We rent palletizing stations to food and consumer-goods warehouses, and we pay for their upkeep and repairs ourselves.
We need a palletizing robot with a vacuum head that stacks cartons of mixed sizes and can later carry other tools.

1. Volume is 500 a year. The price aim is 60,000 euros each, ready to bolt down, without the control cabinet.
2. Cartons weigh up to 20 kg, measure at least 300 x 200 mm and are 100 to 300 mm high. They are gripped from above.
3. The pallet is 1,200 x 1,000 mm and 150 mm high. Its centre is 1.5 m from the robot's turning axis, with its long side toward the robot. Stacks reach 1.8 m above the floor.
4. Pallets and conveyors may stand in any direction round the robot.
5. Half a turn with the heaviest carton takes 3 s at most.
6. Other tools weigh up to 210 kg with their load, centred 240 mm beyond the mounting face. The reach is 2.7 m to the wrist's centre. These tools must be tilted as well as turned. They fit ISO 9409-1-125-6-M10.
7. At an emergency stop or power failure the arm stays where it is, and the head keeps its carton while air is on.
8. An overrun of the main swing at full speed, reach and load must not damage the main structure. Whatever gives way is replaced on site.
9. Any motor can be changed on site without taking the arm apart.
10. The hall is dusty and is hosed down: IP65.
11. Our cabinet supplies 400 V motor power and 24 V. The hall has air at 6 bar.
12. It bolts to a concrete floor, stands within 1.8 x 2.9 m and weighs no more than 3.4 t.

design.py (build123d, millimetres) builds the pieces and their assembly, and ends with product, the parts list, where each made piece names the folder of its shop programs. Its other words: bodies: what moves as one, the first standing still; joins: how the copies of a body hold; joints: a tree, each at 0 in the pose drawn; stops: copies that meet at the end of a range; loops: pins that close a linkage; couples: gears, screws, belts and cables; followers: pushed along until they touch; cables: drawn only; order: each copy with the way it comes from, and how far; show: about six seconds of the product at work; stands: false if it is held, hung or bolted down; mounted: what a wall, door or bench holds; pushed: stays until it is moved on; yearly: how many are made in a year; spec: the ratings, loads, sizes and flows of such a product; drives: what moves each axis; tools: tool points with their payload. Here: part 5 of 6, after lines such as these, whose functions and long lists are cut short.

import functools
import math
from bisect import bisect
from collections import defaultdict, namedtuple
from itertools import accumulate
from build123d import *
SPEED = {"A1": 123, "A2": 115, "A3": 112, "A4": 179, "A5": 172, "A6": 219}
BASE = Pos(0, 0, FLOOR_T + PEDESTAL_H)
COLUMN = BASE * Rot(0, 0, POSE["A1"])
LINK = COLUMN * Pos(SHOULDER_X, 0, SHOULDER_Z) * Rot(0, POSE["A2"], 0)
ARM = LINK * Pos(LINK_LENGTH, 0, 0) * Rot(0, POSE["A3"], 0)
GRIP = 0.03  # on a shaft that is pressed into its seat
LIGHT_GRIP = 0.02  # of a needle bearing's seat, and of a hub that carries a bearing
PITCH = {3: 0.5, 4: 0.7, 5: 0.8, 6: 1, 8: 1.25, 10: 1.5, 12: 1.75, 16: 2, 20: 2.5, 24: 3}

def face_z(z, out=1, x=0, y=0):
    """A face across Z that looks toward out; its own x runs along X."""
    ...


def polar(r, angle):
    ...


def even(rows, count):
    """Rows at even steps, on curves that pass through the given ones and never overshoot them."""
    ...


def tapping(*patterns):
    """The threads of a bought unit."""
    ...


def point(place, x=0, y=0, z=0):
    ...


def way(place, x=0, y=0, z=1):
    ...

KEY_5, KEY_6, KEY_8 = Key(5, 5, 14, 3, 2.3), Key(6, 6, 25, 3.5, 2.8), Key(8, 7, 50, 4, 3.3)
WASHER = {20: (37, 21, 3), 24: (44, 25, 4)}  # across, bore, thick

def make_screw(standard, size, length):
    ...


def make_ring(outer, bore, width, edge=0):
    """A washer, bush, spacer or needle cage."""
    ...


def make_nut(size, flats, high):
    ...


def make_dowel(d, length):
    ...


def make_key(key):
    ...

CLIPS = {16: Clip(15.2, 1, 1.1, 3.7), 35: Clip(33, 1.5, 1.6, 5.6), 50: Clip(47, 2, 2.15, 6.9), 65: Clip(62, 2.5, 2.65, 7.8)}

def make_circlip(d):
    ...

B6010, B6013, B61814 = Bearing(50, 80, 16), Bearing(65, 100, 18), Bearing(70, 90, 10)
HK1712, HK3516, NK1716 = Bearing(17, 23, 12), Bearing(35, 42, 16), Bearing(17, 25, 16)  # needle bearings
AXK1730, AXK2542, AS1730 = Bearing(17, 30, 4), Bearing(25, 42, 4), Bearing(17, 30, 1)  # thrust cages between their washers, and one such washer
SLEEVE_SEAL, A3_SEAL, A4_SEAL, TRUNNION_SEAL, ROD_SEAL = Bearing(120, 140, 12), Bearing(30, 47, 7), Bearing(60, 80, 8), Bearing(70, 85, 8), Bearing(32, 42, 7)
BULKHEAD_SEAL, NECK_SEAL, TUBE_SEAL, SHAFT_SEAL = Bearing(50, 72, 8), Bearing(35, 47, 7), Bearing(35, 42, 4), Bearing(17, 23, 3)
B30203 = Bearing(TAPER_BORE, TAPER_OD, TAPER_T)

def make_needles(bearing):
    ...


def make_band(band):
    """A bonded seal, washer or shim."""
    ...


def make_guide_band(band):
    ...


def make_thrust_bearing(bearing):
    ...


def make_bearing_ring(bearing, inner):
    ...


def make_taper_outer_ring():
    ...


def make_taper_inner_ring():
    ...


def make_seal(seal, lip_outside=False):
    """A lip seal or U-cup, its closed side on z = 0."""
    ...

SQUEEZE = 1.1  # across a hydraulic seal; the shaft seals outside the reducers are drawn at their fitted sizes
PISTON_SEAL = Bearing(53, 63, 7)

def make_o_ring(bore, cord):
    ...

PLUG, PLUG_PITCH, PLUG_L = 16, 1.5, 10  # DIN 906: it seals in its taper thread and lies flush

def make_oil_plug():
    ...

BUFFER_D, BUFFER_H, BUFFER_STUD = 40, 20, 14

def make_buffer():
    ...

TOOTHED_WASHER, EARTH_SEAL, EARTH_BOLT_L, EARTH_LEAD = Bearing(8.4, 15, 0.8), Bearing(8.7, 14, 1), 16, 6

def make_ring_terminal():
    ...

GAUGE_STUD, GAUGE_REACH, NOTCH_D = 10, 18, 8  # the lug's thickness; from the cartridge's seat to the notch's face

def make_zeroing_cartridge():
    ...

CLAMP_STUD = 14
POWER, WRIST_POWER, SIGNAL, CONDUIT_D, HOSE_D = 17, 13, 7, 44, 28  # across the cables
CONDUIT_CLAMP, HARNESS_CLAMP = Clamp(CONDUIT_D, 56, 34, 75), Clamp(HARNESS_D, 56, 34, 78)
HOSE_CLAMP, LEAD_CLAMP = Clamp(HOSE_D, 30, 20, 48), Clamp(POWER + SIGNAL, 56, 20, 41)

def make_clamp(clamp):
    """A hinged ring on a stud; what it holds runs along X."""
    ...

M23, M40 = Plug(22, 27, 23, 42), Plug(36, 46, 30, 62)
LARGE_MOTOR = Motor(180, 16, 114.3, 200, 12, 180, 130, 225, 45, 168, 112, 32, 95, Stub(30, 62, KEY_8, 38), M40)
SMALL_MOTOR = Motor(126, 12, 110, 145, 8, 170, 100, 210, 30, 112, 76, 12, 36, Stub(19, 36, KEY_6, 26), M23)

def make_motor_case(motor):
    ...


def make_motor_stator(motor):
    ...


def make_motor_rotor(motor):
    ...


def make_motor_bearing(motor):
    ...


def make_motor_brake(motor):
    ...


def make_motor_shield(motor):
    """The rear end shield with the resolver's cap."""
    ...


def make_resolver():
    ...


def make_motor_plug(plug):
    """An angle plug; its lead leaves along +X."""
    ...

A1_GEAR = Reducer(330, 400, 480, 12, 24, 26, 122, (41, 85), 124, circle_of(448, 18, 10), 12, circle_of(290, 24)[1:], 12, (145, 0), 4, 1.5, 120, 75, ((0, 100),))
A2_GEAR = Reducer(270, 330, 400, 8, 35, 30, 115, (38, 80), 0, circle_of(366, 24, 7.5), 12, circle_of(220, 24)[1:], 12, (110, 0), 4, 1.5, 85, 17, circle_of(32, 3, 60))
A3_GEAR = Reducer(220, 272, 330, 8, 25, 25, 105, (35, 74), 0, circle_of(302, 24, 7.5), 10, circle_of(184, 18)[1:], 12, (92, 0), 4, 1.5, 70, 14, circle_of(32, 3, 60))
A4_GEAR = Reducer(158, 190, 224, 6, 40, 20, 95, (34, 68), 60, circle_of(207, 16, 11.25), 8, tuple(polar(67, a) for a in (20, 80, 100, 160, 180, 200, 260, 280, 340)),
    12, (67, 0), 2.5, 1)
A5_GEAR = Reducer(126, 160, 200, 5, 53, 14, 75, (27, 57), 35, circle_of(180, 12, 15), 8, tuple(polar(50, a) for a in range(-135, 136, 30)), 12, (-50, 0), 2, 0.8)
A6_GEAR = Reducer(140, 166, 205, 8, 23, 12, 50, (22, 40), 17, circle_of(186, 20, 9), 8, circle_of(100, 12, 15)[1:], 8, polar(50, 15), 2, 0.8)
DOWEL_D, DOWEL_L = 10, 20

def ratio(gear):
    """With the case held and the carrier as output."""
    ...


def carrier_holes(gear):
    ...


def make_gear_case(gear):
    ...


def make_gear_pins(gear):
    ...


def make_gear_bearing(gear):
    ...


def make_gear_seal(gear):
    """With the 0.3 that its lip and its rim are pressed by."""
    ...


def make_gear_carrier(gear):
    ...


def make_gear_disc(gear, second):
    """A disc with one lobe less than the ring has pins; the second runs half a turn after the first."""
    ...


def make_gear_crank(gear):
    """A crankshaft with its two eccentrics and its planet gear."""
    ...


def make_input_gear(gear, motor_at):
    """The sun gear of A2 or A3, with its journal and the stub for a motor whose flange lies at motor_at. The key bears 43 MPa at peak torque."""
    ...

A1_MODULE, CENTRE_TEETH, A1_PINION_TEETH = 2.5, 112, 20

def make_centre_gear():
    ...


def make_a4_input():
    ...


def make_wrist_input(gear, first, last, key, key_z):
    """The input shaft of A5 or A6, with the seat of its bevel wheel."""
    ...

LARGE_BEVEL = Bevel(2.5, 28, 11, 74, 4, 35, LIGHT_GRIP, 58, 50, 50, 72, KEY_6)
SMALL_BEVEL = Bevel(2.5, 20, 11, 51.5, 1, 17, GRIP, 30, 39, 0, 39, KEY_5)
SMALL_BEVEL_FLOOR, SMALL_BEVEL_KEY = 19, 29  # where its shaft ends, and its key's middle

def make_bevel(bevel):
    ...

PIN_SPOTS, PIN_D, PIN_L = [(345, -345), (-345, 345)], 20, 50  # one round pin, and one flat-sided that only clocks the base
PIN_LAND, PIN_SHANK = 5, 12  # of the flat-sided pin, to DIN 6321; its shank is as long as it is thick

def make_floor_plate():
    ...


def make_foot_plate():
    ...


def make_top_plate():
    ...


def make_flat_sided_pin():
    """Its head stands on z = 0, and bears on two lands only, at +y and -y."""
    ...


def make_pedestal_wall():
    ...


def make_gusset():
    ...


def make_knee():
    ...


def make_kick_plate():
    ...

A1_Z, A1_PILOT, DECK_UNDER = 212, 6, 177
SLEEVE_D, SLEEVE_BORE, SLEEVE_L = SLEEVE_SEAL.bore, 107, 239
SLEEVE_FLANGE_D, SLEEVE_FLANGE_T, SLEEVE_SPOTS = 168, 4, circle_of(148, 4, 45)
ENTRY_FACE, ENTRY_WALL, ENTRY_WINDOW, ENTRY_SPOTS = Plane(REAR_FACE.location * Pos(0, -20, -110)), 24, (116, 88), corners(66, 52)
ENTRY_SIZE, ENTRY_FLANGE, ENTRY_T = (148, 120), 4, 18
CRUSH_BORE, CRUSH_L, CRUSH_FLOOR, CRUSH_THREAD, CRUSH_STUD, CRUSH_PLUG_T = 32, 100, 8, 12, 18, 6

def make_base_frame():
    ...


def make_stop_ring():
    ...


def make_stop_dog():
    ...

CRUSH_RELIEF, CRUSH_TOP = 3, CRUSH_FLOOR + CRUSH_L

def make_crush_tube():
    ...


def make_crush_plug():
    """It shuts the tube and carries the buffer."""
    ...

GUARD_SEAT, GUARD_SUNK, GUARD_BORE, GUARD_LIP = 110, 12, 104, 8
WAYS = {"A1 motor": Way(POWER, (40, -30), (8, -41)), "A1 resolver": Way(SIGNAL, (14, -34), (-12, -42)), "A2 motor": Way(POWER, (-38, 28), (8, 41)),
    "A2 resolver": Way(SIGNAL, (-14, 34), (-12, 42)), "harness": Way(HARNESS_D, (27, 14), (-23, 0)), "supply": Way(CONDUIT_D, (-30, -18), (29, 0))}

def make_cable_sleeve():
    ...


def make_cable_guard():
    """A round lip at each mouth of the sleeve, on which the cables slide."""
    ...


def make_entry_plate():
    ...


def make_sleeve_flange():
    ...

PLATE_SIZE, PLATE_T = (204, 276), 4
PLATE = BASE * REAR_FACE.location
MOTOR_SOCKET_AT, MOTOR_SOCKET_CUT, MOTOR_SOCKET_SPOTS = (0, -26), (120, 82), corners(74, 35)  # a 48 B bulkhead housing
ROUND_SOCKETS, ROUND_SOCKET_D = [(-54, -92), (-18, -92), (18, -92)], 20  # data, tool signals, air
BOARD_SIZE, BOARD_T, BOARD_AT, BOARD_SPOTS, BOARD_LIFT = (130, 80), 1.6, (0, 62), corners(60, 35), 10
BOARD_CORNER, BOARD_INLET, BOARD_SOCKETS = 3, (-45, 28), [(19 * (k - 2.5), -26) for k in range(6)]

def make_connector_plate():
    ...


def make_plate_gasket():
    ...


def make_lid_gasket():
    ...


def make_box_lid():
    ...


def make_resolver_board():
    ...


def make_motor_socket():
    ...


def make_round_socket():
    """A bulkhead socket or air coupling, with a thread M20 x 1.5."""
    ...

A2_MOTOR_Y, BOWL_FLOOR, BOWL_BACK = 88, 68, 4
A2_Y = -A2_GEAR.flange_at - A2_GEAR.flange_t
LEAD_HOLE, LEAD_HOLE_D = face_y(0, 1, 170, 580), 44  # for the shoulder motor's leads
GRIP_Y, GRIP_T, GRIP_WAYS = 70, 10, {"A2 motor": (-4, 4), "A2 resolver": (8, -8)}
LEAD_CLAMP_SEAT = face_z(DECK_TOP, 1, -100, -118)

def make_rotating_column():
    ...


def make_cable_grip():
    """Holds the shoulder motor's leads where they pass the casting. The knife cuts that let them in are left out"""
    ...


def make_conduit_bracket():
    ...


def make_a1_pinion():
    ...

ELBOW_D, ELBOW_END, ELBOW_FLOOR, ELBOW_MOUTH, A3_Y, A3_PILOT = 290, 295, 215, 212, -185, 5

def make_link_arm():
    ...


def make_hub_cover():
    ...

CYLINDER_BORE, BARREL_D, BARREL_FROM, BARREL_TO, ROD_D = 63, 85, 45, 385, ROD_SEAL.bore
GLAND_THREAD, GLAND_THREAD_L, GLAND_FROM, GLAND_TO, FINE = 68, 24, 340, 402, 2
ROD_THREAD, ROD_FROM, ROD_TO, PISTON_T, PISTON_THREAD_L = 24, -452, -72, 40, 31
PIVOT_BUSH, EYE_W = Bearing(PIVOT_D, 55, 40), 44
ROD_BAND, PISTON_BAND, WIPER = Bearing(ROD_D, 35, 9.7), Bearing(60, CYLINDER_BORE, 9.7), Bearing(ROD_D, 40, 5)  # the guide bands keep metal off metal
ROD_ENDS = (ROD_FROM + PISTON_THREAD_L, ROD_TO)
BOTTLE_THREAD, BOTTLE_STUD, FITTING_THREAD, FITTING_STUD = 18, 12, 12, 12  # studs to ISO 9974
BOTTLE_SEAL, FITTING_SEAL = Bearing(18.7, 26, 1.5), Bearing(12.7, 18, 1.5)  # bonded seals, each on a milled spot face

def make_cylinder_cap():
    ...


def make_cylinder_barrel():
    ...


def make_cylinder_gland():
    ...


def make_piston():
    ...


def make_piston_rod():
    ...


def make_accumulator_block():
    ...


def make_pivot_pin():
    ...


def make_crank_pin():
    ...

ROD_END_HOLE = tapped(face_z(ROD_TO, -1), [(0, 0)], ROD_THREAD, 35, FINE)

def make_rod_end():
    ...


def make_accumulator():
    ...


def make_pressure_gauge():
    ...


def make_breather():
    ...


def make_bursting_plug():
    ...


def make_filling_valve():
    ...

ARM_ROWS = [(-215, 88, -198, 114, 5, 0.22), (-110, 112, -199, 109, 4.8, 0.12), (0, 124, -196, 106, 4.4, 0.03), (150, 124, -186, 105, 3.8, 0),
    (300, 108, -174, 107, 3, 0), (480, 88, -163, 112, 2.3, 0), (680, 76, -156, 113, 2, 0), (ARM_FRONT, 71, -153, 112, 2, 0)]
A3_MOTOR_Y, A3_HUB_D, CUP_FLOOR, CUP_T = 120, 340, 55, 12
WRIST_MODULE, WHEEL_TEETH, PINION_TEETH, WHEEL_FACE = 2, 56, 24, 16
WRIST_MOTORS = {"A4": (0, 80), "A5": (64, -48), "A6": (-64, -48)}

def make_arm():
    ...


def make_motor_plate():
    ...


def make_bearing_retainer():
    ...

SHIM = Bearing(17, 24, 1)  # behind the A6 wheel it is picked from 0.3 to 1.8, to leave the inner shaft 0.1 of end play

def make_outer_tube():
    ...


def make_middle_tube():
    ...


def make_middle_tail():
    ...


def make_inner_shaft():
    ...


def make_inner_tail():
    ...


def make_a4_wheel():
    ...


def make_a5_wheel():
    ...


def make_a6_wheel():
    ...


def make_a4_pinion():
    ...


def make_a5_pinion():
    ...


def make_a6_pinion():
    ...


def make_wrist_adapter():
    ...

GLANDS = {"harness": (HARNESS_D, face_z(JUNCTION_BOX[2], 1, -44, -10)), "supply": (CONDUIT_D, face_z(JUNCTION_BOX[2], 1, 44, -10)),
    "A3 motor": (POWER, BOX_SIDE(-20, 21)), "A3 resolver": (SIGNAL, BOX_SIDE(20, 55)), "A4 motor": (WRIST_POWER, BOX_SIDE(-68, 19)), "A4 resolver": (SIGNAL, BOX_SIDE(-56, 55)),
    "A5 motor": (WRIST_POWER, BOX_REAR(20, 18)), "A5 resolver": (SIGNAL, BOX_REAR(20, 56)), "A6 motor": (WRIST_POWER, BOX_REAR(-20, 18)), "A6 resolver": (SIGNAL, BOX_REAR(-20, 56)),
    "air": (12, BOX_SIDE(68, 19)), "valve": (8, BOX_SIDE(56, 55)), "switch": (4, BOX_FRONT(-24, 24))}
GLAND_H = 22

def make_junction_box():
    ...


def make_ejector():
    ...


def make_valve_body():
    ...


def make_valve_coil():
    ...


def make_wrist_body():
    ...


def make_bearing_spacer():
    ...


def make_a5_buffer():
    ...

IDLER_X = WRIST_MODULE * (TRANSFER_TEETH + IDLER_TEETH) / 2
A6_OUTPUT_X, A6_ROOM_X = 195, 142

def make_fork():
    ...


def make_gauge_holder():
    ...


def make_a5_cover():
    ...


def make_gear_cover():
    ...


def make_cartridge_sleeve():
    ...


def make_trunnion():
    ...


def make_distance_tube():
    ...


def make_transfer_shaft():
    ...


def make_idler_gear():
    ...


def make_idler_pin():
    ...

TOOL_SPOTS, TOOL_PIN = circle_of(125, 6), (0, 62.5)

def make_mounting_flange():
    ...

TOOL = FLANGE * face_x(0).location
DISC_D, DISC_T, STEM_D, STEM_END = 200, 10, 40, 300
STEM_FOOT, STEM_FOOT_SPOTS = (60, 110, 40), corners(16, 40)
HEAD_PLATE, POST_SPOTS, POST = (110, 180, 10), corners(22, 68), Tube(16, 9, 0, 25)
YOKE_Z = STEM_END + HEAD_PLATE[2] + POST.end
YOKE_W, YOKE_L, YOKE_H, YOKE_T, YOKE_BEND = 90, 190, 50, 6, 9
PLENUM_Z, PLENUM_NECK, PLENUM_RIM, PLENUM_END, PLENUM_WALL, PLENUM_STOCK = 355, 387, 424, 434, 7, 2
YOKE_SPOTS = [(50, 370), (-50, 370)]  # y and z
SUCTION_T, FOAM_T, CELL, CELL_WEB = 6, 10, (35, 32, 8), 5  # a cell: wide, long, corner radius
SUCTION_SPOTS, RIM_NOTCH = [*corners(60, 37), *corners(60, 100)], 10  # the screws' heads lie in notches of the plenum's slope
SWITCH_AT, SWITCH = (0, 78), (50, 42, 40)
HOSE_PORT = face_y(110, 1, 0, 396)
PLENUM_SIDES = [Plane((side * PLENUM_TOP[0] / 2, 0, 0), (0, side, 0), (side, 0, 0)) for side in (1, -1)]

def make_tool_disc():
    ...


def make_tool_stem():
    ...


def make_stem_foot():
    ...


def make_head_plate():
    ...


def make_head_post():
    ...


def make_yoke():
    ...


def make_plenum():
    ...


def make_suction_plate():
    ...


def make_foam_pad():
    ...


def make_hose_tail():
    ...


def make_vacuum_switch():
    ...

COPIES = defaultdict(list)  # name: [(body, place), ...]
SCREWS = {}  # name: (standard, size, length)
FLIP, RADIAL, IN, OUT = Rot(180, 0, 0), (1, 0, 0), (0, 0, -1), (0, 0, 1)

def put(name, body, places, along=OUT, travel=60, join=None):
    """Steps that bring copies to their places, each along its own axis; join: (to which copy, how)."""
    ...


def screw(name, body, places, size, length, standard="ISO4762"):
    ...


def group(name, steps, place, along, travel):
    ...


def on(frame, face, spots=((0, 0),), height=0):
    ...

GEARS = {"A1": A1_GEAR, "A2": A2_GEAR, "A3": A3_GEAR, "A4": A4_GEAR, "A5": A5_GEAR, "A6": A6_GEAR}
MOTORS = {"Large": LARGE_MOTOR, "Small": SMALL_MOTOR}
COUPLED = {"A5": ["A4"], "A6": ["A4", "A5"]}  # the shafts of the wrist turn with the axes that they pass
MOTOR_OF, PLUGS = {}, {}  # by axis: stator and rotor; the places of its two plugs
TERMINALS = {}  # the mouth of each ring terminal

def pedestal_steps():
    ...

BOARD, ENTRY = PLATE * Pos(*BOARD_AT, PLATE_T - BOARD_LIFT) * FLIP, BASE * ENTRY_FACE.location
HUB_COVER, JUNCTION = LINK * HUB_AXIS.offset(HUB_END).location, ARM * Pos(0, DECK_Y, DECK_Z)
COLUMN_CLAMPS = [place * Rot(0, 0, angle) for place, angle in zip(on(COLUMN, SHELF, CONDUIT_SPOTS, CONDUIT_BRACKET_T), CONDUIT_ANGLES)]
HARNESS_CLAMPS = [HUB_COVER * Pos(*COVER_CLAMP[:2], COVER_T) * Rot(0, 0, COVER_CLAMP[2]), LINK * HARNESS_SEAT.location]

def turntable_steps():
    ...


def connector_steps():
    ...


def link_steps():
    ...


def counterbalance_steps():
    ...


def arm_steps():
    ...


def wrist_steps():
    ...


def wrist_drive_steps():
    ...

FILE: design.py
def head_steps():
    stem = put("Tool stem", "flange", TOOL) + put("Tool disc", "flange", TOOL, IN, join=("Tool stem-1", "weld")) + put("Stem foot", "flange",
        TOOL * Pos(0, 0, STEM_END) * FLIP, IN, join=("Tool stem-1", "weld"))
    steps = put("Dowel 10x20", "flange", TOOL * Pos(*TOOL_PIN, -DOWEL_L / 2), travel=15, join=("Mounting flange-1", "press")) + group("stem", stem, TOOL, OUT, 30)
    steps += screw("Tool screw", "flange", on(TOOL, face_z(DISC_T), TOOL_SPOTS), 10, 25, "ISO10642")
    plate = TOOL * Pos(0, 0, STEM_END)
    steps += put("Head plate", "flange", plate) + screw("Screw M8x25", "flange", on(plate, face_z(HEAD_PLATE[2]), STEM_FOOT_SPOTS), 8, 25)
    steps += put("Vacuum switch", "flange", plate * Pos(*SWITCH_AT) * FLIP, travel=10)
    steps += put("Head post", "flange", on(plate, face_z(HEAD_PLATE[2]), POST_SPOTS)) + put("Yoke", "flange",
        TOOL * Pos(0, YOKE_L / 2, YOKE_Z) * Rot(90, 0, 0), (0, 1, 0))
    steps += screw("Screw M8x40", "flange", on(TOOL, face_z(YOKE_Z + YOKE_T), POST_SPOTS), 8, 40)
    face = TOOL * Pos(0, 0, PLENUM_END)
    plenum = put("Plenum", "flange", TOOL) + put("Hose tail", "flange", TOOL * HOSE_PORT.location, travel=PLUG_L + 2) + put("Suction plate", "flange", face)
    plenum += screw("Suction screw", "flange", on(TOOL, face_z(PLENUM_RIM, -1), SUCTION_SPOTS), 4, 16) + put("Foam pad", "flange",
        face * Pos(0, 0, SUCTION_T), join=("Suction plate-1", "glue"))
    steps += group("plenum", plenum, TOOL, OUT, 60)
    return steps + screw("Screw M6x16", "flange", [place for side in PLENUM_SIDES for place in on(TOOL, side, YOKE_SPOTS, YOKE_T)], 6, 16)


A5_KEY_Z, A6_KEY_Z = -9, A6_OUTPUT_X - 2 * IDLER_X - SMALL_BEVEL_KEY
ORDER = pedestal_steps() + turntable_steps() + connector_steps() + link_steps() + counterbalance_steps() + arm_steps() + wrist_steps() + wrist_drive_steps() + head_steps()


def placed(name, piece):
    return [place * piece for _, place in COPIES[name]]


if __name__ == "__main__":
    assembly = Compound(children=[
        *placed("Floor plate", make_floor_plate()),  # Floor plate
        *placed("Foot plate", make_foot_plate()),  # Foot plate
        *placed("Pedestal wall", make_pedestal_wall()),  # Pedestal wall
        *placed("Gusset", make_gusset()),  # Gusset
        *placed("Kick plate", make_kick_plate()),  # Kick plate
        *placed("Top plate", make_top_plate()),  # Top plate
        *placed("Knee", make_knee()),  # Knee
        *placed("Washer M20", make_ring(*WASHER[20])),  # Washer M20
        *placed("Anchor bolt", make_screw(*SCREWS["Anchor bolt"])),  # Anchor bolt
        *placed("Dowel 20x50", make_dowel(PIN_D, PIN_L)),  # Dowel 20x50
        *placed("Flat-sided pin", make_flat_sided_pin()),  # Flat-sided pin
        *placed("Rotating column", make_rotating_column()),  # Rotating column
        *placed("Sleeve seal", make_seal(SLEEVE_SEAL)),  # Sleeve seal
        *placed("A1 reducer carrier", make_gear_carrier(A1_GEAR)),  # A1 reducer carrier
        *placed("A1 reducer pins", make_gear_pins(A1_GEAR)),  # A1 reducer pins
        *placed("A1 reducer case", make_gear_case(A1_GEAR)),  # A1 reducer case
        *placed("A1 reducer seal", make_gear_seal(A1_GEAR)),  # A1 reducer seal
        *placed("A1 reducer bearing", make_gear_bearing(A1_GEAR)),  # A1 reducer bearing
        *placed("A1 reducer crank", make_gear_crank(A1_GEAR)),  # A1 reducer crank
        *placed("A1 reducer front disc", make_gear_disc(A1_GEAR, 0)),  # A1 reducer front disc
        *placed("A1 reducer rear disc", make_gear_disc(A1_GEAR, 1)),  # A1 reducer rear disc
        *placed("A1 reducer centre gear", make_centre_gear()),  # A1 reducer centre gear
        *placed("A1 case screw", make_screw(*SCREWS["A1 case screw"])),  # A1 case screw
        *placed("Stop dog", make_stop_dog()),  # Stop dog
        *placed("Stop dog pin", make_dowel(PIN_D + LIGHT_GRIP, PIN_L)),  # Stop dog pin
        *placed("Stop dog screw", make_screw(*SCREWS["Stop dog screw"])),  # Stop dog screw
        *placed("Dowel 10x20", make_dowel(DOWEL_D, DOWEL_L)),  # Dowel 10x20
        *placed("Base frame", make_base_frame()),  # Base frame
        *placed("Crush tube", make_crush_tube()),  # Crush tube
        *placed("Crush plug", make_crush_plug()),  # Crush plug
        *placed("Stop ring", make_stop_ring()),  # Stop ring
        *placed("A1 output screw", make_screw(*SCREWS["A1 output screw"])),  # A1 output screw
        *placed("Cable sleeve", make_cable_sleeve()),  # Cable sleeve
        *placed("Sleeve flange", make_sleeve_flange()),  # Sleeve flange
        *placed("Sleeve O-ring", make_o_ring(115, 3)),  # Sleeve O-ring
        *placed("Cable guard", make_cable_guard()),  # Cable guard
        *placed("Screw M6x16", make_screw(*SCREWS["Screw M6x16"])),  # Screw M6x16
        *placed("Cable grip", make_cable_grip()),  # Cable grip
        *placed("Oil plug", make_oil_plug()),  # Oil plug
        *placed("A1 pinion", make_a1_pinion()),  # A1 pinion
        *placed("Key 8x50", make_key(KEY_8)),  # Key 8x50
        *placed("Key 6x25", make_key(KEY_6)),  # Key 6x25
        *placed("Large motor case", make_motor_case(LARGE_MOTOR)),  # Large motor case
        *placed("Large motor stator", make_motor_stator(LARGE_MOTOR)),  # Large motor stator
        *placed("Large motor brake", make_motor_brake(LARGE_MOTOR)),  # Large motor brake
        *placed("Large motor shield", make_motor_shield(LARGE_MOTOR)),  # Large motor shield
        *placed("Large motor rotor", make_motor_rotor(LARGE_MOTOR)),  # Large motor rotor
        *placed("Large motor resolver", make_resolver()),  # Large motor resolver
        *placed("Large motor plug", make_motor_plug(M23)),  # Large motor plug
        *placed("Large motor power plug", make_motor_plug(M40)),  # Large motor power plug
        *placed("Large motor bearing", make_motor_bearing(LARGE_MOTOR)),  # Large motor bearing
        *placed("Large motor screw", make_screw(*SCREWS["Large motor screw"])),  # Large motor screw
        *placed("Zeroing cartridge", make_zeroing_cartridge()),  # Zeroing cartridge
        *placed("Conduit bracket", make_conduit_bracket()),  # Conduit bracket
        *placed("Lead clamp", make_clamp(LEAD_CLAMP)),  # Lead clamp
        *placed("Washer M24", make_ring(*WASHER[24])),  # Washer M24
        *placed("Base bolt", make_screw(*SCREWS["Base bolt"])),  # Base bolt
        *placed("Entry plate", make_entry_plate()),  # Entry plate
        *placed("Connector plate", make_connector_plate()),  # Connector plate
        *placed("Standoff", make_ring(4.2, 3, BOARD_LIFT)),  # Standoff
        *placed("Resolver board", make_resolver_board()),  # Resolver board
        *placed("Screw M3x6", make_screw(*SCREWS["Screw M3x6"])),  # Screw M3x6
        *placed("Motor socket", make_motor_socket()),  # Motor socket
        *placed("Screw M5x10", make_screw(*SCREWS["Screw M5x10"])),  # Screw M5x10
        *placed("Earth bolt", make_screw(*SCREWS["Earth bolt"])),  # Earth bolt
        *placed("Bonded seal M8", make_band(EARTH_SEAL)),  # Bonded seal M8
        *placed("Toothed washer", make_band(TOOTHED_WASHER)),  # Toothed washer
        *placed("Ring terminal", make_ring_terminal()),  # Ring terminal
        *placed("Nut M8", make_nut(8, 13, 6.8)),  # Nut M8
        *placed("Data socket", make_round_socket()),  # Data socket
        *placed("Lock nut", make_nut(ROUND_SOCKET_D, 24, 4)),  # Lock nut
        *placed("Signal socket", make_round_socket()),  # Signal socket
        *placed("Air coupling", make_round_socket()),  # Air coupling
        *placed("Plate gasket", make_plate_gasket()),  # Plate gasket
        *placed("Lid gasket", make_lid_gasket()),  # Lid gasket
        *placed("Box lid", make_box_lid()),  # Box lid
        *placed("Lid screw", make_screw(*SCREWS["Lid screw"])),  # Lid screw
        *placed("A2 reducer carrier", make_gear_carrier(A2_GEAR)),  # A2 reducer carrier
        *placed("A2 reducer pins", make_gear_pins(A2_GEAR)),  # A2 reducer pins
        *placed("A2 reducer case", make_gear_case(A2_GEAR)),  # A2 reducer case
        *placed("A2 reducer seal", make_gear_seal(A2_GEAR)),  # A2 reducer seal
        *placed("A2 reducer bearing", make_gear_bearing(A2_GEAR)),  # A2 reducer bearing
        *placed("A2 reducer crank", make_gear_crank(A2_GEAR)),  # A2 reducer crank
        *placed("A2 reducer front disc", make_gear_disc(A2_GEAR, 0)),  # A2 reducer front disc
        *placed("A2 reducer rear disc", make_gear_disc(A2_GEAR, 1)),  # A2 reducer rear disc
        *placed("A2 reducer input gear", make_input_gear(A2_GEAR, A2_MOTOR_Y - A2_Y)),  # A2 reducer input gear
        *placed("A2 case screw", make_screw(*SCREWS["A2 case screw"])),  # A2 case screw
        *placed("Link arm", make_link_arm()),  # Link arm
        *placed("Buffer", make_buffer()),  # Buffer
        *placed("Conduit clamp", make_clamp(CONDUIT_CLAMP)),  # Conduit clamp
        *placed("Harness clamp", make_clamp(HARNESS_CLAMP)),  # Harness clamp
        *placed("A2 output screw", make_screw(*SCREWS["A2 output screw"])),  # A2 output screw
        *placed("Hub cover", make_hub_cover()),  # Hub cover
        *placed("Nut M10", make_nut(10, 16, 8.4)),  # Nut M10
        *placed("Screw M6x12", make_screw(*SCREWS["Screw M6x12"])),  # Screw M6x12
        *placed("Cylinder barrel", make_cylinder_barrel()),  # Cylinder barrel
        *placed("Accumulator block", make_accumulator_block()),  # Accumulator block
        *placed("Cylinder cap", make_cylinder_cap()),  # Cylinder cap
        *placed("Pivot bush", make_ring(PIVOT_BUSH.outer + 3 * GRIP, PIVOT_BUSH.bore, PIVOT_BUSH.width, 0.3)),  # Pivot bush
        *placed("Breather", make_breather()),  # Breather
        *placed("Piston rod", make_piston_rod()),  # Piston rod
        *placed("Piston", make_piston()),  # Piston
        *placed("Piston seal", make_seal(PISTON_SEAL._replace(outer=PISTON_SEAL.outer + 1.6 * SQUEEZE), lip_outside=True)),  # Piston seal
        *placed("Piston band", make_guide_band(PISTON_BAND)),  # Piston band
        *placed("Piston O-ring", make_o_ring(ROD_D, 2.5)),  # Piston O-ring
        *placed("Cylinder gland", make_cylinder_gland()),  # Cylinder gland
        *placed("Gland O-ring", make_o_ring(58, 3)),  # Gland O-ring
        *placed("Rod seal", make_seal(ROD_SEAL._replace(bore=ROD_SEAL.bore - 1.6 * SQUEEZE))),  # Rod seal
        *placed("Wiper", make_seal(WIPER._replace(bore=WIPER.bore - SQUEEZE))),  # Wiper
        *placed("Rod band", make_guide_band(ROD_BAND)),  # Rod band
        *placed("Rod end", make_rod_end()),  # Rod end
        *placed("Bonded seal M18", make_band(BOTTLE_SEAL)),  # Bonded seal M18
        *placed("Bonded seal M12", make_band(FITTING_SEAL)),  # Bonded seal M12
        *placed("Accumulator", make_accumulator()),  # Accumulator
        *placed("Pressure gauge", make_pressure_gauge()),  # Pressure gauge
        *placed("Filling valve", make_filling_valve()),  # Filling valve
        *placed("Bursting plug", make_bursting_plug()),  # Bursting plug
        *placed("Pivot pin", make_pivot_pin()),  # Pivot pin
        *placed("Circlip 50", make_circlip(50)),  # Circlip 50
        *placed("Crank pin", make_crank_pin()),  # Crank pin
        *placed("Arm", make_arm()),  # Arm
        *placed("A3 seal", make_seal(A3_SEAL)),  # A3 seal
        *placed("A3 reducer carrier", make_gear_carrier(A3_GEAR)),  # A3 reducer carrier
        *placed("A3 reducer pins", make_gear_pins(A3_GEAR)),  # A3 reducer pins
        *placed("A3 reducer case", make_gear_case(A3_GEAR)),  # A3 reducer case
        *placed("A3 reducer seal", make_gear_seal(A3_GEAR)),  # A3 reducer seal
        *placed("A3 reducer bearing", make_gear_bearing(A3_GEAR)),  # A3 reducer bearing
        *placed("A3 reducer crank", make_gear_crank(A3_GEAR)),  # A3 reducer crank
        *placed("A3 reducer front disc", make_gear_disc(A3_GEAR, 0)),  # A3 reducer front disc
        *placed("A3 reducer rear disc", make_gear_disc(A3_GEAR, 1)),  # A3 reducer rear disc
        *placed("A3 reducer input gear", make_input_gear(A3_GEAR, A3_MOTOR_Y - A3_Y)),  # A3 reducer input gear
        *placed("A3 case screw", make_screw(*SCREWS["A3 case screw"])),  # A3 case screw
        *placed("Junction box", make_junction_box()),  # Junction box
        *placed("Ejector", make_ejector()),  # Ejector
        *placed("Hose clamp", make_clamp(HOSE_CLAMP)),  # Hose clamp
        *placed("Screw M8x20", make_screw(*SCREWS["Screw M8x20"])),  # Screw M8x20
        *placed("Valve body", make_valve_body()),  # Valve body
        *placed("Valve coil", make_valve_coil()),  # Valve coil
        *placed("Screw M8x50", make_screw(*SCREWS["Screw M8x50"])),  # Screw M8x50
        *placed("Outer tube", make_outer_tube()),  # Outer tube
        *placed("A4 wheel", make_a4_wheel()),  # A4 wheel
        *placed("Bulkhead seal", make_seal(BULKHEAD_SEAL)),  # Bulkhead seal

        *placed("Tube seal", make_seal(TUBE_SEAL)),  # Tube seal
        *placed("Needle bearing HK3516", make_needles(HK3516)),  # Needle bearing HK3516
        *placed("Bearing retainer", make_bearing_retainer()),  # Bearing retainer
        *placed("6013 inner ring", make_bearing_ring(B6013, True)),  # 6013 inner ring
        *placed("6013 outer ring", make_bearing_ring(B6013, False)),  # 6013 outer ring
        *placed("Circlip 65", make_circlip(65)),  # Circlip 65
        *placed("A3 output screw", make_screw(*SCREWS["A3 output screw"])),  # A3 output screw
        *placed("Middle tube", make_middle_tube()),  # Middle tube
        *placed("Middle tail", make_middle_tail()),  # Middle tail
        *placed("Shaft seal", make_seal(SHAFT_SEAL)),  # Shaft seal
        *placed("Needle bearing HK1712", make_needles(HK1712)),  # Needle bearing HK1712
        *placed("Circlip 35", make_circlip(35)),  # Circlip 35
        *placed("Large mitre gear", make_bevel(LARGE_BEVEL)),  # Large mitre gear
        *placed("6010 inner ring", make_bearing_ring(B6010, True)),  # 6010 inner ring
        *placed("6010 outer ring", make_bearing_ring(B6010, False)),  # 6010 outer ring
        *placed("Inner shaft", make_inner_shaft()),  # Inner shaft
        *placed("Inner tail", make_inner_tail()),  # Inner tail
        *placed("Thrust cage AXK1730", make_thrust_bearing(AXK1730)),  # Thrust cage AXK1730
        *placed("Key 5x14", make_key(KEY_5)),  # Key 5x14
        *placed("Small mitre gear", make_bevel(SMALL_BEVEL)),  # Small mitre gear
        *placed("Wrist body", make_wrist_body()),  # Wrist body
        *placed("A5 buffer", make_a5_buffer()),  # A5 buffer
        *placed("Bearing spacer", make_bearing_spacer()),  # Bearing spacer
        *placed("A4 reducer carrier", make_gear_carrier(A4_GEAR)),  # A4 reducer carrier
        *placed("A4 reducer pins", make_gear_pins(A4_GEAR)),  # A4 reducer pins
        *placed("A4 reducer case", make_gear_case(A4_GEAR)),  # A4 reducer case
        *placed("A4 reducer seal", make_gear_seal(A4_GEAR)),  # A4 reducer seal
        *placed("A4 reducer bearing", make_gear_bearing(A4_GEAR)),  # A4 reducer bearing
        *placed("A4 reducer input sleeve", make_a4_input()),  # A4 reducer input sleeve
        *placed("A4 reducer front disc", make_gear_disc(A4_GEAR, 0)),  # A4 reducer front disc
        *placed("A4 reducer rear disc", make_gear_disc(A4_GEAR, 1)),  # A4 reducer rear disc
        *placed("Neck seal", make_seal(NECK_SEAL)),  # Neck seal
        *placed("A4 output screw", make_screw(*SCREWS["A4 output screw"])),  # A4 output screw
        *placed("Fork", make_fork()),  # Fork
        *placed("A5 reducer carrier", make_gear_carrier(A5_GEAR)),  # A5 reducer carrier
        *placed("A5 reducer pins", make_gear_pins(A5_GEAR)),  # A5 reducer pins
        *placed("A5 reducer case", make_gear_case(A5_GEAR)),  # A5 reducer case
        *placed("A5 reducer seal", make_gear_seal(A5_GEAR)),  # A5 reducer seal
        *placed("A5 reducer bearing", make_gear_bearing(A5_GEAR)),  # A5 reducer bearing
        *placed("A5 reducer input shaft", make_wrist_input(A5_GEAR, -24, A5_GEAR.length, KEY_6, A5_KEY_Z)),  # A5 reducer input shaft
        *placed("A5 reducer front disc", make_gear_disc(A5_GEAR, 0)),  # A5 reducer front disc
        *placed("A5 reducer rear disc", make_gear_disc(A5_GEAR, 1)),  # A5 reducer rear disc
        *placed("A5 output screw", make_screw(*SCREWS["A5 output screw"])),  # A5 output screw
        *placed("A5 cover", make_a5_cover()),  # A5 cover
        *placed("A5 case screw", make_screw(*SCREWS["A5 case screw"])),  # A5 case screw
        *placed("Trunnion seal", make_seal(TRUNNION_SEAL)),  # Trunnion seal
        *placed("Trunnion", make_trunnion()),  # Trunnion
        *placed("61814 inner ring", make_bearing_ring(B61814, True)),  # 61814 inner ring
        *placed("61814 outer ring", make_bearing_ring(B61814, False)),  # 61814 outer ring
        *placed("Trunnion screw", make_screw(*SCREWS["Trunnion screw"])),  # Trunnion screw
        *placed("Cartridge sleeve", make_cartridge_sleeve()),  # Cartridge sleeve
        *placed("30203 inner ring", make_taper_inner_ring()),  # 30203 inner ring
        *placed("30203 outer ring", make_taper_outer_ring()),  # 30203 outer ring
        *placed("Transfer shaft", make_transfer_shaft()),  # Transfer shaft
        *placed("Distance tube", make_distance_tube()),  # Distance tube
        *placed("Shim", make_band(SHIM)),  # Shim
        *placed("Idler gear", make_idler_gear()),  # Idler gear
        *placed("Needle bearing NK1716", make_needles(NK1716)),  # Needle bearing NK1716
        *placed("Thrust washer", make_thrust_bearing(AS1730)),  # Thrust washer
        *placed("Idler pin", make_idler_pin()),  # Idler pin
        *placed("Gear cover", make_gear_cover()),  # Gear cover
        *placed("Gear cover screw", make_screw(*SCREWS["Gear cover screw"])),  # Gear cover screw
        *placed("A6 reducer carrier", make_gear_carrier(A6_GEAR)),  # A6 reducer carrier
        *placed("A6 reducer pins", make_gear_pins(A6_GEAR)),  # A6 reducer pins
        *placed("A6 reducer case", make_gear_case(A6_GEAR)),  # A6 reducer case
        *placed("A6 reducer seal", make_gear_seal(A6_GEAR)),  # A6 reducer seal
        *placed("A6 reducer bearing", make_gear_bearing(A6_GEAR)),  # A6 reducer bearing
        *placed("A6 reducer input shaft", make_wrist_input(A6_GEAR, 10.2, A6_KEY_Z + SMALL_BEVEL_KEY - SMALL_BEVEL_FLOOR, KEY_5, A6_KEY_Z)),  # A6 reducer input shaft
        *placed("A6 reducer front disc", make_gear_disc(A6_GEAR, 0)),  # A6 reducer front disc
        *placed("A6 reducer rear disc", make_gear_disc(A6_GEAR, 1)),  # A6 reducer rear disc
        *placed("A6 case screw", make_screw(*SCREWS["A6 case screw"])),  # A6 case screw
        *placed("Mounting flange", make_mounting_flange()),  # Mounting flange
        *placed("A6 output screw", make_screw(*SCREWS["A6 output screw"])),  # A6 output screw
        *placed("Gauge holder", make_gauge_holder()),  # Gauge holder
        *placed("Holder screw", make_screw(*SCREWS["Holder screw"])),  # Holder screw
        *placed("Wrist adapter", make_wrist_adapter()),  # Wrist adapter
        *placed("A4 seal", make_seal(A4_SEAL)),  # A4 seal
        *placed("A4 case screw", make_screw(*SCREWS["A4 case screw"])),  # A4 case screw
        *placed("A5 wheel", make_a5_wheel()),  # A5 wheel
        *placed("A6 wheel", make_a6_wheel()),  # A6 wheel
        *placed("Thrust cage AXK2542", make_thrust_bearing(AXK2542)),  # Thrust cage AXK2542
        *placed("Circlip 16", make_circlip(16)),  # Circlip 16
        *placed("Motor plate", make_motor_plate()),  # Motor plate
        *placed("Screw M8x25", make_screw(*SCREWS["Screw M8x25"])),  # Screw M8x25
        *placed("A4 pinion", make_a4_pinion()),  # A4 pinion
        *placed("Small motor case", make_motor_case(SMALL_MOTOR)),  # Small motor case
        *placed("Small motor stator", make_motor_stator(SMALL_MOTOR)),  # Small motor stator
        *placed("Small motor brake", make_motor_brake(SMALL_MOTOR)),  # Small motor brake
        *placed("Small motor shield", make_motor_shield(SMALL_MOTOR)),  # Small motor shield
        *placed("Small motor rotor", make_motor_rotor(SMALL_MOTOR)),  # Small motor rotor
        *placed("Small motor resolver", make_resolver()),  # Small motor resolver
        *placed("Small motor plug", make_motor_plug(M23)),  # Small motor plug
        *placed("Small motor bearing", make_motor_bearing(SMALL_MOTOR)),  # Small motor bearing
        *placed("Small motor screw", make_screw(*SCREWS["Small motor screw"])),  # Small motor screw
        *placed("A5 pinion", make_a5_pinion()),  # A5 pinion
        *placed("A6 pinion", make_a6_pinion()),  # A6 pinion
        *placed("Tool stem", make_tool_stem()),  # Tool stem
        *placed("Tool disc", make_tool_disc()),  # Tool disc
        *placed("Stem foot", make_stem_foot()),  # Stem foot
        *placed("Tool screw", make_screw(*SCREWS["Tool screw"])),  # Tool screw
        *placed("Head plate", make_head_plate()),  # Head plate
        *placed("Vacuum switch", make_vacuum_switch()),  # Vacuum switch
        *placed("Head post", make_head_post()),  # Head post
        *placed("Yoke", make_yoke()),  # Yoke
        *placed("Screw M8x40", make_screw(*SCREWS["Screw M8x40"])),  # Screw M8x40
        *placed("Plenum", make_plenum()),  # Plenum
        *placed("Hose tail", make_hose_tail()),  # Hose tail
        *placed("Suction plate", make_suction_plate()),  # Suction plate
        *placed("Suction screw", make_screw(*SCREWS["Suction screw"])),  # Suction screw
        *placed("Foam pad", make_foam_pad()),  # Foam pad
    ])

# ---------------------------------------------------------------- product

ORANGE, BLACK, WHITE = "#e8571c paint", "#1c1c1e paint", "#ecebe4 paint"
IRON, CAST_ALUMINIUM, ALUMINIUM, PLATE_STEEL, GEAR_STEEL, STEEL = "ductile iron", "aluminium A356", "aluminium 6061-T6", "mild steel S235", "case-hardening steel 16MnCr5", "steel C45"
STRONG_STEEL, WEAR_STEEL, ACETAL = "structural steel S355", "wear steel 450 HB", "acetal (POM)"
MADE = {
    (PLATE_STEEL, "#55504e paint"): ["Floor plate"],
    (PLATE_STEEL, WHITE): ["Foot plate", "Pedestal wall", "Gusset", "Kick plate", "Top plate", "Knee"],
    (IRON, BLACK): ["Base frame"],
    (IRON, ORANGE): ["Rotating column", "Link arm", "Wrist body"],
    (CAST_ALUMINIUM, ORANGE): ["Arm", "Fork"],
    (ALUMINIUM, ORANGE): ["Motor plate", "Wrist adapter", "A5 cover", "Gear cover", "Gauge holder"],
    (PLATE_STEEL, ORANGE): ["Hub cover"],
    (PLATE_STEEL, BLACK): ["Connector plate", "Box lid", "Crush tube", "Crush plug", "Conduit bracket", "Cylinder barrel", "Cylinder cap", "Accumulator block"],
    (PLATE_STEEL, "steel"): ["Cable sleeve", "Sleeve flange", "Bearing retainer", "Bearing spacer", "Distance tube"],
    (IRON, "steel"): ["Piston", "Cylinder gland"],
    (WEAR_STEEL, BLACK): ["Stop ring", "Stop dog"],
    (ACETAL, "black plastic"): ["Cable guard"],
    (STEEL, "steel"): ["Outer tube", "Middle tube", "Middle tail", "Inner shaft", "Inner tail", "Cartridge sleeve", "Trunnion", "Pivot pin", "Crank pin", "Idler pin"],
    (STEEL, "chrome"): ["Piston rod"],
    (STEEL, "blackened steel"): ["Mounting flange"],
    (GEAR_STEEL, "steel"): ["A1 pinion", "A4 pinion", "A5 pinion", "A6 pinion", "A4 wheel", "A5 wheel", "A6 wheel", "Transfer shaft", "Idler gear"],
    (STRONG_STEEL, WHITE): ["Tool disc", "Tool stem", "Stem foot"],
    (ALUMINIUM, "aluminium"): ["Head plate", "Head post", "Suction plate"],
    ("aluminium 5052-H32", "aluminium"): ["Yoke"],
    (CAST_ALUMINIUM, "aluminium"): ["Plenum"],
    ("rubber NBR", "black rubber"): ["Plate gasket", "Lid gasket", "Cable grip"],
    ("foam", "dark grey foam"): ["Foam pad"],
    ("FR4", "green plastic"): ["Resolver board"],
}
PIECES = {name: {"folder": name.lower().replace(" ", "_"), "material": material, "finish": finish} for (material, finish), names in MADE.items() for name in names}


def thread(male, d, pitch, start, end):
    return {"male": male, "d": d, "pitch": pitch, "from": [0, 0, start], "to": [0, 0, end]}


def bought(name, title, material, grams, finish=None, threads=None):
    PIECES[name] = {"bought": title, "material": material, "grams": grams, "finish": finish or material, **({"threads": threads} if threads else {})}


def stud(d, length, pitch=0):
    return [thread(True, d, pitch or PITCH[d], 0, -length)]


PIECES.update({name: {"bought": f"{standard} M{size}x{length}"} for name, (standard, size, length) in SCREWS.items()})
PIECES.update({name: {"bought": title} for name, title in {"Washer M20": "ISO7089 M20", "Washer M24": "ISO7089 M24", "Dowel 20x50": "ISO2338 20x50",
    "Dowel 10x20": "ISO2338 10x20", "Standoff": "STANDOFF M3x10", "Gland O-ring": "ORING 58x3", "Sleeve O-ring": "ORING 115x3", "Nut M8": "ISO4032 M8",
    "Nut M10": "ISO4032 M10", "Piston O-ring": "ORING 32x2.5"}.items()})
for name in ("A4 case screw", "A4 output screw", "A5 case screw", "A6 case screw", "Gear cover screw", "Holder screw"):
    PIECES[name]["finish"] = ORANGE
for name in ("Base bolt", "Washer M24", "Tool screw", "Screw M8x40", "Earth bolt", "Nut M8", "Lid screw", "Suction screw"):
    PIECES[name]["finish"] = "zinc steel"
PIECES["Crush tube"]["threads"] = [thread(True, CRUSH_THREAD, PITCH[CRUSH_THREAD], -CRUSH_RELIEF, -CRUSH_STUD)]
PIECES["Piston"]["threads"] = [thread(False, ROD_THREAD, FINE, 0, PISTON_THREAD_L)]
PIECES["Piston rod"]["threads"] = [thread(True, ROD_THREAD, FINE, ROD_FROM, ROD_ENDS[0] - 5), thread(True, ROD_THREAD, FINE, ROD_TO + 5, ROD_TO + 35)]
PIECES["Cylinder barrel"]["threads"] = [thread(False, GLAND_THREAD, FINE, BARREL_TO, BARREL_TO - GLAND_THREAD_L)]
PIECES["Cylinder gland"]["threads"] = [thread(True, GLAND_THREAD, FINE, BARREL_TO - GLAND_THREAD_L + 2.5, BARREL_TO - 5)]

# The grams of each unit's parts.
MOTOR_GRAMS = {"Large": dict(case=2800, stator=11300, brake=2600, shield=900, rotor=7900, resolver=200, bearing=290, plug=110, power_plug=380),
    "Small": dict(case=1800, stator=4200, brake=900, shield=500, rotor=3200, resolver=200, bearing=200, plug=110)}
MOTOR_LOOK = dict(case=("aluminium", BLACK), shield=("aluminium", BLACK), plug=("zinc", BLACK), power_plug=("zinc", BLACK), stator=("steel", "copper"))
for size, motor in MOTORS.items():
    title = f"AC servomotor {motor.frame} mm flange, 400 V, {motor.rated} N m rated, {motor.peak} N m peak, 4500 rpm, with resolver and 24 V holding brake"
    title += " of 53 N m, power plug M40, 75 A" if motor.plug is M40 else " of 14 N m, power plug M23, 30 A"
    for part, grams in MOTOR_GRAMS[size].items():
        material, finish = MOTOR_LOOK.get(part, ("steel", "steel"))
        bought(f"{size} motor {part}".replace("_", " "), title, material, grams, finish)

GEAR_GRAMS = {
    "A1": {"case": 36000, "carrier": 45000, "seal": 300, "bearing": 2000, "pins": 750, "crank": 1200, "front disc": 8500, "rear disc": 8500, "centre gear": 8500},
    "A2": {"case": 25000, "carrier": 33000, "seal": 200, "bearing": 1600, "pins": 900, "crank": 2000, "front disc": 6500, "rear disc": 6500, "input gear": 600},
    "A3": {"case": 17000, "carrier": 24000, "seal": 150, "bearing": 1200, "pins": 800, "crank": 1400, "front disc": 3900, "rear disc": 3900, "input gear": 1500},
    "A4": {"case": 5400, "carrier": 8000, "seal": 60, "bearing": 450, "pins": 270, "front disc": 1800, "rear disc": 1800, "input sleeve": 2200},
    "A5": {"case": 4000, "carrier": 3500, "seal": 60, "bearing": 500, "pins": 150, "front disc": 1000, "rear disc": 1000, "input shaft": 900},
    "A6": {"case": 2500, "carrier": 3800, "seal": 40, "bearing": 250, "pins": 90, "front disc": 850, "rear disc": 850, "input shaft": 160},
}
GEAR_TORQUE = {"A1": 4900, "A2": 5400, "A3": 4900, "A4": 1400, "A5": 1400, "A6": 750}
# The counterbalance tilts A2's main bearings by 8 kN m at the forward limit; with A1's swing that is 12, and 19 at its peak.
GEAR_EXTRAS = {"A1": ", with a reamed hole in its flange", "A2": ", main bearings for a tilt of 15 kN m, 30 momentary", "A4": ", with a zeroing notch"}
for axis, gear in GEARS.items():
    title = f"cycloidal reducer {gear.flange} mm, {GEAR_TORQUE[axis]} N m, ratio {abs(ratio(gear)):g}{GEAR_EXTRAS.get(axis, '')}"
    for part, grams in GEAR_GRAMS[axis].items():
        finish = "black rubber" if part == "seal" else (BLACK if axis == "A1" else ORANGE) if part == "case" else "steel"
        bought(f"{axis} reducer {part}", title, "rubber NBR" if part == "seal" else "steel", grams, finish,
            tapping(carrier_holes(gear)) if part == "carrier" and gear is not A5_GEAR else None)

# The clearance classes allow for what the press fits take from each bearing.
for number, clearance, size, grams in ((6010, "C4", B6010, 260), (6013, "C4", B6013, 440), (61814, "C3", B61814, 140)):
    for ring, share in (("inner", 0.4), ("outer", 0.6)):
        bought(f"{number} {ring} ring", f"deep groove ball bearing {number} {clearance}, {size.bore} x {size.outer} x {size.width}", "bearing steel 100Cr6",
            round(share * grams), "steel")
for ring, grams in (("inner", 50), ("outer", 25)):
    bought(f"30203 {ring} ring", f"taper roller bearing 30203, {B30203.bore} x {B30203.outer} x {B30203.width}", "bearing steel 100Cr6", grams, "steel")
for name, seal, grams in (("Sleeve seal", SLEEVE_SEAL, 60), ("A3 seal", A3_SEAL, 11), ("A4 seal", A4_SEAL, 22), ("Trunnion seal", TRUNNION_SEAL, 18),
    ("Bulkhead seal", BULKHEAD_SEAL, 24), ("Neck seal", NECK_SEAL, 9), ("Tube seal", TUBE_SEAL, 3), ("Shaft seal", SHAFT_SEAL, 1)):
    bought(name, f"rotary shaft seal {seal.bore} x {seal.outer} x {seal.width}, type {'A' if seal.width > 4 else 'G'}, NBR", "rubber NBR", grams, "black rubber")
for key, grams in ((KEY_5, 3), (KEY_6, 7), (KEY_8, 21)):
    bought(f"Key {key.width}x{key.length}", f"parallel key DIN6885 A {key.width} x {key.high} x {key.length}, steel C45", "steel", grams)
for d, grams in ((16, 1), (35, 4), (50, 10), (65, 18)):
    bought(f"Circlip {d}", f"shaft circlip DIN 471 {d} x {CLIPS[d].thick}", "spring steel", grams, "blackened steel")
    PIECES[f"Circlip {d}"]["flexible"] = True
for name, bevel, grams in (("Large mitre gear", LARGE_BEVEL, 480), ("Small mitre gear", SMALL_BEVEL, 130)):
    bought(name, f"case-hardened and lapped mitre bevel gear, module {bevel.module}, {bevel.teeth} teeth, bore {bevel.bore} with keyway", "steel", grams)
for name, kind, size, grams in (("Needle bearing HK1712", "drawn cup needle bearing HK1712", HK1712, 12), ("Needle bearing HK3516", "drawn cup needle bearing HK3516", HK3516, 36),
    ("Needle bearing NK1716", "needle bearing NK17/16", NK1716, 24), ("Thrust cage AXK1730", "needle thrust bearing AXK1730 with two washers", AXK1730, 12),
    ("Thrust cage AXK2542", "needle thrust bearing AXK2542 with two washers", AXK2542, 21), ("Thrust washer", "thrust washer AS1730", AS1730, 4), ("Shim", "shim ring DIN 988", SHIM, 2)):
    bought(name, f"{kind}, {size.bore} x {size.outer} x {size.width}", "steel", grams)
bought("Flat-sided pin", f"flat-sided locating pin DIN 6321 C, {PIN_D} g6 x {PIN_L // 2}, shank {PIN_SHANK} n6, hardened", "steel", 50)
bought("Stop dog pin", f"hardened dowel pin {PIN_D} m6 x {PIN_L}, steel, ISO 8734", "hardened steel, 60 HRC", 120, "steel")
bought("Toothed washer", "serrated lock washer DIN 6798 A, 8.4 x 15 x 0.8", "spring steel", 1, "zinc steel")
bought("Ring terminal", "crimp ring terminal M8, angled 90 degrees, 6 to 10 mm2", "copper", 5, "tin")
bought("Oil plug", "taper screw plug DIN906 M16x1.5, steel, hexagon socket 8", "steel", 12, ORANGE, stud(PLUG, PLUG_L, PLUG_PITCH))
bought("A5 buffer", "polyurethane buffer pad 40 x 30 x 5", "TPU", 7, "#d8d2c4 plastic")
bought("Buffer", "polyurethane stop buffer 40 x 20 with stud M8", "TPU", 45, "#d8d2c4 plastic", stud(8, BUFFER_STUD))
bought("Zeroing cartridge", "zeroing gauge cartridge M8 with cap and a sprung pin of 8 mm travel", "steel", 22, "zinc steel", stud(8, GAUGE_STUD))
for name, clamp, grams in (("Harness clamp", HARNESS_CLAMP, 140), ("Conduit clamp", CONDUIT_CLAMP, 110), ("Lead clamp", LEAD_CLAMP, 45), ("Hose clamp", HOSE_CLAMP, 40)):
    bought(name, f"{name.lower()} {clamp.bore} mm with stud M10", "PA6", grams, "black plastic", stud(10, CLAMP_STUD))
bought("Entry plate", "split cable entry plate with gasket and six gripping inserts, IP65", "PA6", 260, "black plastic")
bought("Motor socket", "heavy-duty connector 48 B, IP65, 500 V, with modules for 9 x 70 A, 9 x 40 A and 12 x 10 A, and earth", "aluminium", 950, "grey paint")
for name, title in (("Data socket", "circular bulkhead socket M20, 17 poles"), ("Signal socket", "circular bulkhead socket M20, 8 poles, 24 V"),
    ("Air coupling", "bulkhead air coupling M20, 10 bar")):
    bought(name, title, "brass", 60, "nickel", stud(ROUND_SOCKET_D, 14, 1.5))
bought("Lock nut", "lock nut M20 x 1.5, nickel-plated brass", "brass", 6, "nickel", [thread(False, ROUND_SOCKET_D, 1.5, 0, 4)])
bought("Pivot bush", "wrapped plain bush 50 x 55 x 40, PTFE-lined", "steel", 120, "bronze")
bought("Piston seal", "hydraulic piston seal, U-cup 63 x 53 x 7, 250 bar, NBR", "rubber NBR", 7, "black rubber")
bought("Rod seal", "hydraulic rod seal, U-cup 32 x 42 x 7, 250 bar, NBR", "rubber NBR", 4, "black rubber")
bought("Wiper", "hydraulic rod wiper 32 x 40 x 5, NBR", "rubber NBR", 3, "black rubber")
for name, band, grams in (("Rod band", ROD_BAND, 5), ("Piston band", PISTON_BAND, 9)):
    bought(name, f"split guide ring {band.bore} x {band.outer} x {band.width}, bronze-filled PTFE", "PTFE", grams, "#6b5638 plastic")
    PIECES[name]["flexible"] = True
for size, seal, grams in ((BOTTLE_THREAD, BOTTLE_SEAL, 3), (FITTING_THREAD, FITTING_SEAL, 1), (8, EARTH_SEAL, 1)):
    bought(f"Bonded seal M{size}", f"bonded seal M{size}, {seal.bore} x {seal.outer} x {seal.width}, steel with an NBR lip", "steel", grams, "zinc steel")
bought("Rod end", "hydraulic rod end with plain bearing, bore 40, M24 x 2", "steel", 1500, BLACK, tapping(ROD_END_HOLE))
bought("Accumulator", "diaphragm accumulator 0.75 l, 250 bar, nitrogen, M18 x 1.5", "steel", 3000, BLACK, stud(BOTTLE_THREAD, BOTTLE_STUD, 1.5))
bought("Breather", "sintered breather plug M8", "brass", 6, "brass", stud(8, 8))
bought("Pressure gauge", "pressure gauge 50 mm, 250 bar, back entry M12 x 1.5", "stainless steel", 130, "stainless steel", stud(FITTING_THREAD, FITTING_STUD, 1.5))
bought("Filling valve", "hydraulic test and filling coupling M12 x 1.5, 400 bar", "steel", 55, "zinc steel", stud(FITTING_THREAD, FITTING_STUD, 1.5))
bought("Bursting plug", "bursting disc plug M12 x 1.5, relieves at 230 bar, bore 6", "stainless steel", 35, "stainless steel", stud(FITTING_THREAD, FITTING_STUD, 1.5))
bought("Hose tail", "swivel hose connector M16 x 1.5 for vacuum hose 28 mm, with a 6 mm gauge branch", "aluminium", 30, "aluminium", stud(PLUG, PLUG_L, PLUG_PITCH))
bought("Vacuum switch", "vacuum switch 24 V 100 mA, M8 stud", "ABS", 90, "white plastic", stud(8, 8))
bought("Junction box", "junction box 220 x 120 x 80, IP65, with terminals, air manifold, two conduit glands and eleven cable glands", "aluminium", 2000, BLACK)
bought("Ejector", "multi-stage vacuum ejector with filter and silencer, 6 bar, 680 l/min", "PA6", 600, "#2a3560 plastic")
for part, material, grams, finish in (("body", "aluminium", 650, "dark grey paint"), ("coil", "PA6", 150, "light grey plastic")):
    bought(f"Valve {part}", "pneumatic solenoid valve 3/2, G1/2, 24 V DC 4 W, open at rest", material, grams, finish)

FIRST_STAGE = {"A1": CENTRE_TEETH / A1_PINION_TEETH, "A2": 1, "A3": 1, **dict.fromkeys(WRIST_MOTORS, WHEEL_TEETH / PINION_TEETH)}
MOTOR_RATIO = {axis: abs(ratio(gear)) * FIRST_STAGE[axis] for axis, gear in GEARS.items()}
EFFICIENCY = 0.8


def drive(axis):
    motor = SMALL_MOTOR if axis in WRIST_MOTORS else LARGE_MOTOR
    rated = min(motor.rated * MOTOR_RATIO[axis] * EFFICIENCY, GEAR_TORQUE[axis])
    peak = min(motor.peak * MOTOR_RATIO[axis] * EFFICIENCY, 2.5 * GEAR_TORQUE[axis])
    return {"joint": axis, "by": MOTOR_OF[axis], "rated": round(rated), "peak": round(peak), "speed": SPEED[axis], "brake": True,
        **({"with": COUPLED[axis][-1]} if axis in COUPLED else {})}


def lead(d, finish, *stations):
    """A cable through stations (body, frame, point, direction)."""
    return {"d": d, "finish": finish, "through": [[body, point(frame, *at), way(frame, *along)] for body, frame, at, along in stations]}


def along(body, frame, *stations):
    return [(body, frame, station[:3], station[3:]) for station in stations]


def from_gland(line):
    return "arm", JUNCTION * GLANDS[line][1].location, (0, 0, GLAND_H), OUT


def into_gland(line, *before):
    """A conduit that comes over from the link arm; before: y and z of its crest, from the gland."""
    frame = JUNCTION * GLANDS[line][1].location
    return along("arm", frame, (0, before[0], GLAND_H + before[1], 0, 1, 0), (0, 0, GLAND_H, *IN))


def earth_lead(start, *on):
    return lead(EARTH_LEAD, "#7fae2a plastic", ("base", TERMINALS[start], (0, 0, 0), OUT), *on)


def into_terminal(name):
    return "base", TERMINALS[name], (0, 0, 0), IN


def into_plug(axis, k, body):
    """k: 0 for the resolver's plug, 1 for the power plug."""
    plug = M40 if k and axis not in WRIST_MOTORS else M23
    return body, PLUGS[axis][k], (plug.reach, 0, plug.high), (-1, 0, 0)


def on_board(x, y):
    return BOARD_AT[0] + x, BOARD_AT[1] - y, BOARD_LIFT - PLATE_T + PLUG_TOP


def up_the_sleeve(start, cable, *in_the_base):
    """From the connector plate through the entry plate, the base and the sleeve of A1; start: x and y on the plate, and how far behind it."""
    _, entry, (x, y) = WAYS[cable]
    below = along("base", BASE, *in_the_base, (x, y, DECK_UNDER - SLEEVE_FLANGE_T - GUARD_LIP, *OUT))
    return [("base", PLATE, (*start[:2], -start[2]), IN), *along("base", ENTRY, (*entry, ENTRY_T, *IN), (*entry, -ENTRY_WALL, *IN)), *below,
        *along("column", COLUMN, (x, y, DECK_UNDER + SLEEVE_L + GUARD_LIP, *OUT))]


def slack(side, out, z):
    """The loop that the leads of A1 or A2 make in the base."""
    return (-290, 45 * side, z + 30, 1, 0.3 * side, -0.3), (-80, (out + 30) * side, z, 1, 0.2 * side, 0), (40, out * side, z, 0.3, -side, 0.1)


def through(body, clamp, kind=CONDUIT_CLAMP, up=0):
    return body, clamp, (0, 0, kind.height + up), RADIAL


def through_grip(cable):
    return along("column", COLUMN * LEAD_HOLE.location, (*GRIP_WAYS[cable], GRIP_Y + GRIP_T / 2, *OUT))


def cable_tie(x):
    """Round the forearm, on its skin."""
    _, top, bottom, half, n, _ = min(even(ARM_ROWS, 220), key=lambda row: abs(row[0] - x))
    ring = lambda a: Vector(x, *(math.copysign(abs(v) ** (2 / n), v) * (size + 2.5) for v, size in zip(polar(1, a), (half, (top - bottom) / 2)))) + Vector(0, 0,
        (top + bottom) / 2)
    return lead(4, "black plastic", *(("arm", ARM, tuple(ring(a)), tuple(ring(a + 1) - ring(a - 1))) for a in range(15, 376, 30)))


RED = "#b0222a rubber"
SOCKET_BACK, PLUG_TOP = 20 - PLATE_T, 12
LOOM = "black rubber"
LEAD_CLAMP_AT = COLUMN * LEAD_CLAMP_SEAT.location * Rot(0, 0, 180)
HARNESS_FOOT = (-153, -18, 35, 1, 0.1, 0), (-61, -7, 73, 1, 0.12, 1)
HARNESS = [*along("column", COLUMN, (-26, 0, 560, -0.1, 0, 1), (-230, 50, 750, -1, 0.3, 0), (-510, 60, 580, -0.5, -0.6, -0.9)), through("column", COLUMN_CLAMPS[0]),
    *along("column", COLUMN, (-260, -405, 465, 0.9, -0.4, 0.2), (95, -395, 620, 0.8, 0.3, 0.5)), through("link", HARNESS_CLAMPS[0]),
    *along("link", LINK, (270, -315, -45, 1, 0.05, 0)), through("link", HARNESS_CLAMPS[1]), *along("link", LINK, (1110, -400, 60, 0.9, -0.4, 0.6), (1520, -520, 190, 0.9, 0.3, 0)),
    *into_gland("harness", -290, 340)]

# Supply: the controller's cabinet, with its fuses, is left out. Its drives feed each motor with 400 V through the motor socket: A1 to A3 with 23 A
# rated and 68 A peak, by 70 A contacts, 4 x 6 mm2 and M40 plugs; A4 to A6 with 9 and 26 A, by 40 A contacts, 4 x 2.5 mm2 and M23 plugs. Each brake
# has 24 V, 1.5 A on a pair and two contacts of its own; the stop circuit takes away both supplies, and the brakes close. Each motor cable has an earth
# core. A lead of 10 mm2 takes the socket's earth to a bolt in the base's casting, a second bonds the connector plate to it, and a third the
# pedestal; the cell's bonding strap has a bolt on the base's foot. The data socket brings 24 V, 0.5 A and RS-485 to the resolver board,
# which has a fuse, a reverse diode and a TVS on the bus, and excites and reads all six resolvers. A1 and A2 have a motor and a resolver cable each;
# those of A3 to A6 run in the harness, through the link arm, to the junction box.
# The second conduit carries 24 V, 2 A from the signal socket and air at 6 bar from the coupling to that box; the air goes on through the valve to
# the ejector, which draws from the plenum and the vacuum switch. The hose's slack for the wrist stands out in front of it
# All six lines are gripped in the entry plate and next on the column, over 1.05 m on, and lie loose between: A1 twists them by less than 180 degrees
# a metre, and the leads draw what length they need from their loops in the base.
# The valve is open at rest, so that a stop drops no carton. Each conduit is drawn as one cable, also in the rear box, where its cores lie loose. With the
# head's hose on, the cell's program keeps A4 and A6 within half a turn each way; their ranges are the bare robot's
CABLES = [
    lead(POWER, LOOM, *up_the_sleeve((38, -14, SOCKET_BACK), "A1 motor", *slack(-1, 135, 50)), *along("column", COLUMN, (-22, -92, 492, -0.7, -0.7, 0)),
        through("column", LEAD_CLAMP_AT, LEAD_CLAMP, -SIGNAL / 2), *along("column", COLUMN, (-230, -118, 458, -1, 0, 0), (-289, -50, 452, 0, 1, 0)), into_plug("A1", 1, "column")),

    lead(SIGNAL, LOOM, *up_the_sleeve(on_board(*BOARD_SOCKETS[4]), "A1 resolver", *slack(-1, 150, 75)), *along("column", COLUMN, (-36, -86, 500, -0.7, -0.7, 0)),
        through("column", LEAD_CLAMP_AT, LEAD_CLAMP, POWER / 2), *along("column", COLUMN, (-235, -114, 478, -1, 0, 0), (-282, -66, 486, 0, 1, 0)), into_plug("A1", 0, "column")),
    lead(POWER, LOOM, *up_the_sleeve((-38, -14, SOCKET_BACK), "A2 motor", *slack(1, 135, 50)),
        *along("column", COLUMN, (50, 34, 515, 0.8, -0.1, 0.6), (122, 33, 558, 0.9, 0.1, 0.4)), *through_grip("A2 motor"), into_plug("A2", 1, "column")),
    lead(SIGNAL, LOOM, *up_the_sleeve(on_board(*BOARD_SOCKETS[1]), "A2 resolver", *slack(1, 150, 75)),
        *along("column", COLUMN, (44, 40, 535, 0.8, 0, 0.6), (132, 36, 580, 0.9, 0.1, 0.3)), *through_grip("A2 resolver"), into_plug("A2", 0, "column")),
    lead(SIGNAL, LOOM, ("base", PLATE, (*ROUND_SOCKETS[0], PLATE_T - 14), IN), *along("base", PLATE, (-76, -30, -48, 0, 1, 0)),
        ("base", BOARD, (*BOARD_INLET, PLUG_TOP), IN)),
    earth_lead("box from socket", *along("base", PLATE, (30, MOTOR_SOCKET_AT[1] - 27, -SOCKET_BACK, *OUT))),
    earth_lead("box to plate", into_terminal("plate")),
    earth_lead("pedestal", *along("base", TERMINALS["foot"], (28, 0, 26, -1, 0, 0)), into_terminal("foot")),
